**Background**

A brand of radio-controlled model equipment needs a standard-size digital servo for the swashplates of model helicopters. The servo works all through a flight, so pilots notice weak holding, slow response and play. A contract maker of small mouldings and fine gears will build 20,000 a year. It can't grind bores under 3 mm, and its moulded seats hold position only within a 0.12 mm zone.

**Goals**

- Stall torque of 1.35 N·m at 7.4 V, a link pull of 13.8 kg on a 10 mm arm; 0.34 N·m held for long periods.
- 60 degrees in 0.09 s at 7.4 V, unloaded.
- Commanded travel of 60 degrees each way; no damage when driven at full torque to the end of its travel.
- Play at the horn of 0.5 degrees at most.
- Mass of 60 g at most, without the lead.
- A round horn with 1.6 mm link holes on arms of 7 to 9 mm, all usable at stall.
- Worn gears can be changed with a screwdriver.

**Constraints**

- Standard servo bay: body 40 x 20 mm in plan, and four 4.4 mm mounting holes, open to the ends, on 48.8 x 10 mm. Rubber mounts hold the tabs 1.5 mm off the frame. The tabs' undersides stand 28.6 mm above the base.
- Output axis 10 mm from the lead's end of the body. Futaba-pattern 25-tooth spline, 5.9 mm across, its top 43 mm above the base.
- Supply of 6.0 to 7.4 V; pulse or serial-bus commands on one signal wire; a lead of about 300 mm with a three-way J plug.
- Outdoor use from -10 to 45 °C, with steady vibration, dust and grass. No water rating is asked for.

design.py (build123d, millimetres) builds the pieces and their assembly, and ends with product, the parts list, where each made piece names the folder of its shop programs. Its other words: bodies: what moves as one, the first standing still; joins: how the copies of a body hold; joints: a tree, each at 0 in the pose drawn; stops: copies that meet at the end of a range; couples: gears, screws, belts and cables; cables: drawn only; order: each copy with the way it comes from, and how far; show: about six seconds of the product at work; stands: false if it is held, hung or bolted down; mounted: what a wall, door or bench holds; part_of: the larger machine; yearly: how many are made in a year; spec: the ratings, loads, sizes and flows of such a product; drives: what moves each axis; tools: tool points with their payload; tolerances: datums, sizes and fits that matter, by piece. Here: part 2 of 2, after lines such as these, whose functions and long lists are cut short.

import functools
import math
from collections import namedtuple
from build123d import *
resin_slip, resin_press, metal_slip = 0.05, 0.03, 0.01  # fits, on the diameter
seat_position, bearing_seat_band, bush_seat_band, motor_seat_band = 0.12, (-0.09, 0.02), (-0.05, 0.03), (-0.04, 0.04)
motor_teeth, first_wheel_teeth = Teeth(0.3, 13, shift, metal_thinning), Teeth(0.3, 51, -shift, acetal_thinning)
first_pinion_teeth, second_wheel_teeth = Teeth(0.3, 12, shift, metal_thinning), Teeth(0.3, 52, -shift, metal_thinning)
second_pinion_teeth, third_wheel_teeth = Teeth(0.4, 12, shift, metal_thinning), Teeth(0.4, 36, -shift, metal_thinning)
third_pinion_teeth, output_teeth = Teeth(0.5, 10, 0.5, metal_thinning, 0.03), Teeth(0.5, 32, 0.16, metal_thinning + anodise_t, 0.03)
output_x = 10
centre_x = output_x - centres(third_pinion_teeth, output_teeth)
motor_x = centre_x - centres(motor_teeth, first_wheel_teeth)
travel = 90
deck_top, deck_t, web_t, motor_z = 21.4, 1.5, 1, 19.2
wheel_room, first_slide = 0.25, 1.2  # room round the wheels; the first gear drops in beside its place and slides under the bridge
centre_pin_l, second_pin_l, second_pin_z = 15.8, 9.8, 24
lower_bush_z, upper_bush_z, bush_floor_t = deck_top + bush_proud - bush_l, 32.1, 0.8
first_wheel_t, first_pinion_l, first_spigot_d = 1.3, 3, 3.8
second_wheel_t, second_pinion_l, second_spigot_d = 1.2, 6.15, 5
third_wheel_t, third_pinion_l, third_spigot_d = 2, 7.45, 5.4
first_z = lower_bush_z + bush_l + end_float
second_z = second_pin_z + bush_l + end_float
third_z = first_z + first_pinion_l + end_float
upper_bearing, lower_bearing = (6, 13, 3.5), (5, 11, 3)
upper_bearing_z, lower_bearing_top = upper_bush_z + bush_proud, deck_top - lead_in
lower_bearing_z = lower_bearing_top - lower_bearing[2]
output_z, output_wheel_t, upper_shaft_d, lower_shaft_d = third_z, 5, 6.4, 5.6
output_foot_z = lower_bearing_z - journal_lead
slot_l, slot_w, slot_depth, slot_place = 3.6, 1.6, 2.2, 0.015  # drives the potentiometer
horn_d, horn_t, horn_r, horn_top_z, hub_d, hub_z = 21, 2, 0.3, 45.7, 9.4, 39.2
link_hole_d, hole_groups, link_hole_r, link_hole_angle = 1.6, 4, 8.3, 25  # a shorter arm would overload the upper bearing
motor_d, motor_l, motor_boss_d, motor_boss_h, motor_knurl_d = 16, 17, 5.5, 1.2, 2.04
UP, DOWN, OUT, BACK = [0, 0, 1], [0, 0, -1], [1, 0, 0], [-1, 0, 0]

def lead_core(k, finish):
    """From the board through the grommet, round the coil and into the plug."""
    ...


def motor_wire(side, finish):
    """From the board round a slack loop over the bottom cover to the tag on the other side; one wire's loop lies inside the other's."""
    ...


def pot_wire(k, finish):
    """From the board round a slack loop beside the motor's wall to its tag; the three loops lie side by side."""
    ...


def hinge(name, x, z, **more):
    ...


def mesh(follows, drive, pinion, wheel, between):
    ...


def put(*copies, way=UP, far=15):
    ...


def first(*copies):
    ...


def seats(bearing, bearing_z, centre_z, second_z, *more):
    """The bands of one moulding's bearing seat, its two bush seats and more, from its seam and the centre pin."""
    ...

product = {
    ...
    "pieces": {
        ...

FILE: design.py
        "Plug": {"bought": "Futaba J servo plug, 3 way, 2.54 mm, keyed, 3 A lasting, 5 A peak", "material": "PA6", "finish": "black plastic", "grams": 0.6},
    },
    "tolerances": {
        "Middle case": seats(lower_bearing, lower_bearing_z, lower_bush_z, second_pin_z, ([motor_x, (motor_boss_d + resin_slip) / 2, motor_z + motor_boss_h / 2], motor_seat_band)),
        "Top cover": seats(upper_bearing, upper_bearing_z, upper_bush_z, upper_bush_z),
        "Output gear": {"features": [{"at": [0, k * slot_w / 2, output_foot_z - output_z + slot_depth / 2], "place": slot_place} for k in (-1, 1)]},
    },
    "bodies": {
        "case": ["Middle case-1"],
        "output": ["Output gear-1", "Horn-1", "Horn screw-1", "Potentiometer shaft-1", "Upper bearing inner ring-1", "Lower bearing inner ring-1"],
        "third gear": ["Third wheel-1", "Third pinion-1"],
        "second gear": ["Second wheel-1", "Second pinion-1"],
        "first gear": ["First wheel-1", "First pinion-1"],
        "rotor": ["Motor shaft-1", "Motor pinion-1"],
    },
    "joins": [
        ["Motor pinion-1", "Motor shaft-1", "press"],
        ["First pinion-1", "First wheel-1", "press"],
        ["Second pinion-1", "Second wheel-1", "press"],
        ["Third pinion-1", "Third wheel-1", "press"],
        # Each bearing is pushed into the resin by its outer ring.
        ["Upper bearing outer ring-1", "Top cover-1", "press"],
        ["Lower bearing outer ring-1", "Middle case-1", "press"],
        ["Pin bush-1", "Middle case-1", "press"],
        ["Pin bush-4", "Middle case-1", "press"],
        ["Pin bush-2", "Top cover-1", "press"],
        ["Pin bush-3", "Top cover-1", "press"],
        # Label and pads are self-adhesive.
        ["Label-1", "Top cover-1", "glue"],
        ["Board pad-1", "Bottom cover-1", "glue"],
        ["Board pad-2", "Bottom cover-1", "glue"],
    ],
    # The potentiometer reads the output itself, so the play of teeth and pins lies inside the control loop.
    "joints": [
        hinge("output", output_x, upper_bearing_z, range=[-travel, travel]),
        hinge("third gear", centre_x, third_z + third_pinion_l / 2),
        hinge("second gear", motor_x, second_z + second_pinion_l / 2),
        hinge("first gear", centre_x, first_z + first_pinion_l / 2),
        hinge("rotor", motor_x, motor_z),
    ],
    "stops": [{"joint": "output", "at": at, "between": ["Output gear-1", "Middle case-1"]} for at in (-travel, travel)],
    "couples": [
        mesh("third gear", "output", third_pinion_teeth, output_teeth, ["Third pinion-1", "Output gear-1"]),
        mesh("second gear", "third gear", second_pinion_teeth, third_wheel_teeth, ["Second pinion-1", "Third wheel-1"]),
        mesh("first gear", "second gear", first_pinion_teeth, second_wheel_teeth, ["First pinion-1", "Second wheel-1"]),
        mesh("rotor", "first gear", motor_teeth, first_wheel_teeth, ["Motor pinion-1", "First wheel-1"]),
    ],
    # Lead and bridge leave 3.1 A: 11.9 mN m x 163 x 0.7 = 1.35 N m at stall with worn grease. With fresh grease (0.78) the controller's duty limit holds it to that.
    # A quarter of it, 1.1 W in the winding, can be held for long.
    # 18500 rpm / 163 = 60 degrees in 0.09 s. Ordinary commands use 60 degrees each way of the 90 to the stops.
    "drives": [{"joint": "output", "by": ["Motor case-1", "Motor shaft-1"], "rated": 0.34, "peak": 1.35, "speed": 667, "brake": False}],
    # The rating is a link's sideways pull of 13.8 kg on an arm of one centimetre, not a weight on the horn
    "tools": [{"on": "Horn-1", "at": [output_x, -link_hole_r, horn_top_z], "payload_kg": 13.8}],
    # Rail VBAT: 6.0 to 7.4 V from the receiver, 3.1 A at stall, by the lead's red and black cores to J1.
    # Rail +3V3: regulator U2 on the board, 15 mA, for the controller U1 and the potentiometer.
    # Motor: MOSFET bridge Q1 to Q4 (12 A), by two 26 AWG wires from J2.
    # Potentiometer: +3V3, wiper and ground by three 30 AWG wires from J3; the wiper goes to U1's converter.
    # Command: pulse or serial bus, by the lead's white core from J1 to U1's one-wire serial pin. No brake or stop button: cutting the supply frees the motor.
    "cables": [
        lead_core(-1, "black plastic"), lead_core(0, "red plastic"), lead_core(1, "white plastic"),
        motor_wire(-1, "blue plastic"), motor_wire(1, "red plastic"),
        pot_wire(-1, "black plastic"), pot_wire(0, "yellow plastic"), pot_wire(1, "red plastic"),
    ],
    "order": [
        first("Middle case-1"),
        put("Pin bush-1", "Pin bush-4"),
        put("Lower bearing inner ring-1", "Lower bearing outer ring-1"),
        {"group": "motor", "steps": [first("Motor case-1", "Motor shaft-1"), put("Motor pinion-1")]},
        put("@motor", way=DOWN, far=30),
        put("Motor screw-1", "Motor screw-2"),
        # Lead, motor wires and potentiometer are soldered to the board on the bench. The board hangs outside the case on its wires while the potentiometer is screwed in.
        put("Potentiometer case-1", "Potentiometer shaft-1", way=DOWN, far=35),
        put("Potentiometer screw-1", "Potentiometer screw-2", way=DOWN, far=25),
        # The slack is folded in, and the motor wires are soldered to the tags, which stand proud of the case.
        put("Control board-1", way=DOWN),
        put("Grommet-1", way=DOWN),
        # Each gear is greased as it goes in, on teeth, bore and end faces: 0.3 g in all of lithium grease with PTFE on a synthetic oil, NLGI 1, safe for plastics.
        {"group": "first gear", "steps": [first("First wheel-1"), put("First pinion-1")]},
        {"put": ["@first gear"], "path": [[first_slide, 0, 0], [0, 0, 15]]},
        put("Centre pin-1", "Second pin-1", far=20),
        {"group": "second gear", "steps": [first("Second wheel-1"), put("Second pinion-1")]},
        put("@second gear"),
        # The potentiometer's shaft is set to mid-travel; the output gear is pushed on its flats, down to the lower bearing.
        put("Output gear-1", far=20),
        {"group": "third gear", "steps": [first("Third pinion-1"), put("Third wheel-1")]},
        put("@third gear", far=20),
        {"group": "cover", "steps": [first("Top cover-1"), put("Pin bush-2", "Pin bush-3", way=DOWN), put("Upper bearing inner ring-1", "Upper bearing outer ring-1", way=DOWN)]},
        put("@cover", far=25),
        {"group": "bottom", "steps": [first("Bottom cover-1"), put("Board pad-1", "Board pad-2")]},
        put("@bottom", way=DOWN),
        put(*(f"Case screw-{k}" for k in range(1, 5)), way=DOWN, far=35),
        put("Label-1"),
        put("Horn-1"),
        put("Horn screw-1"),
        put("Plug-1", way=OUT),
    ],
    "show": [{"move": {"output": angle}, "seconds": seconds} for angle, seconds in ((60, 1), (-60, 1.5), (20, 0.6), (-20, 0.4), (45, 1.3), (0, 1.2))],
    "part_of": "radio-controlled helicopter",
    "stands": False,
    "mounted": ["Top cover-1"],
    "spec": {"grams": 54, "size": [54.5, None, None], "volts": 7.4,
             "loads": [{"joint": "output", "newton_metres": 1.35},
                       {"on": "Horn-1", "newtons": round(1350 / link_hole_r), "way": OUT, "at": [output_x, -link_hole_r, horn_top_z]}],
             "work": [{"drive": "rotor", "by": "motor", "out": "output", "travel": 2 * travel, "newtons": 1350, "rated": 13}]},
}
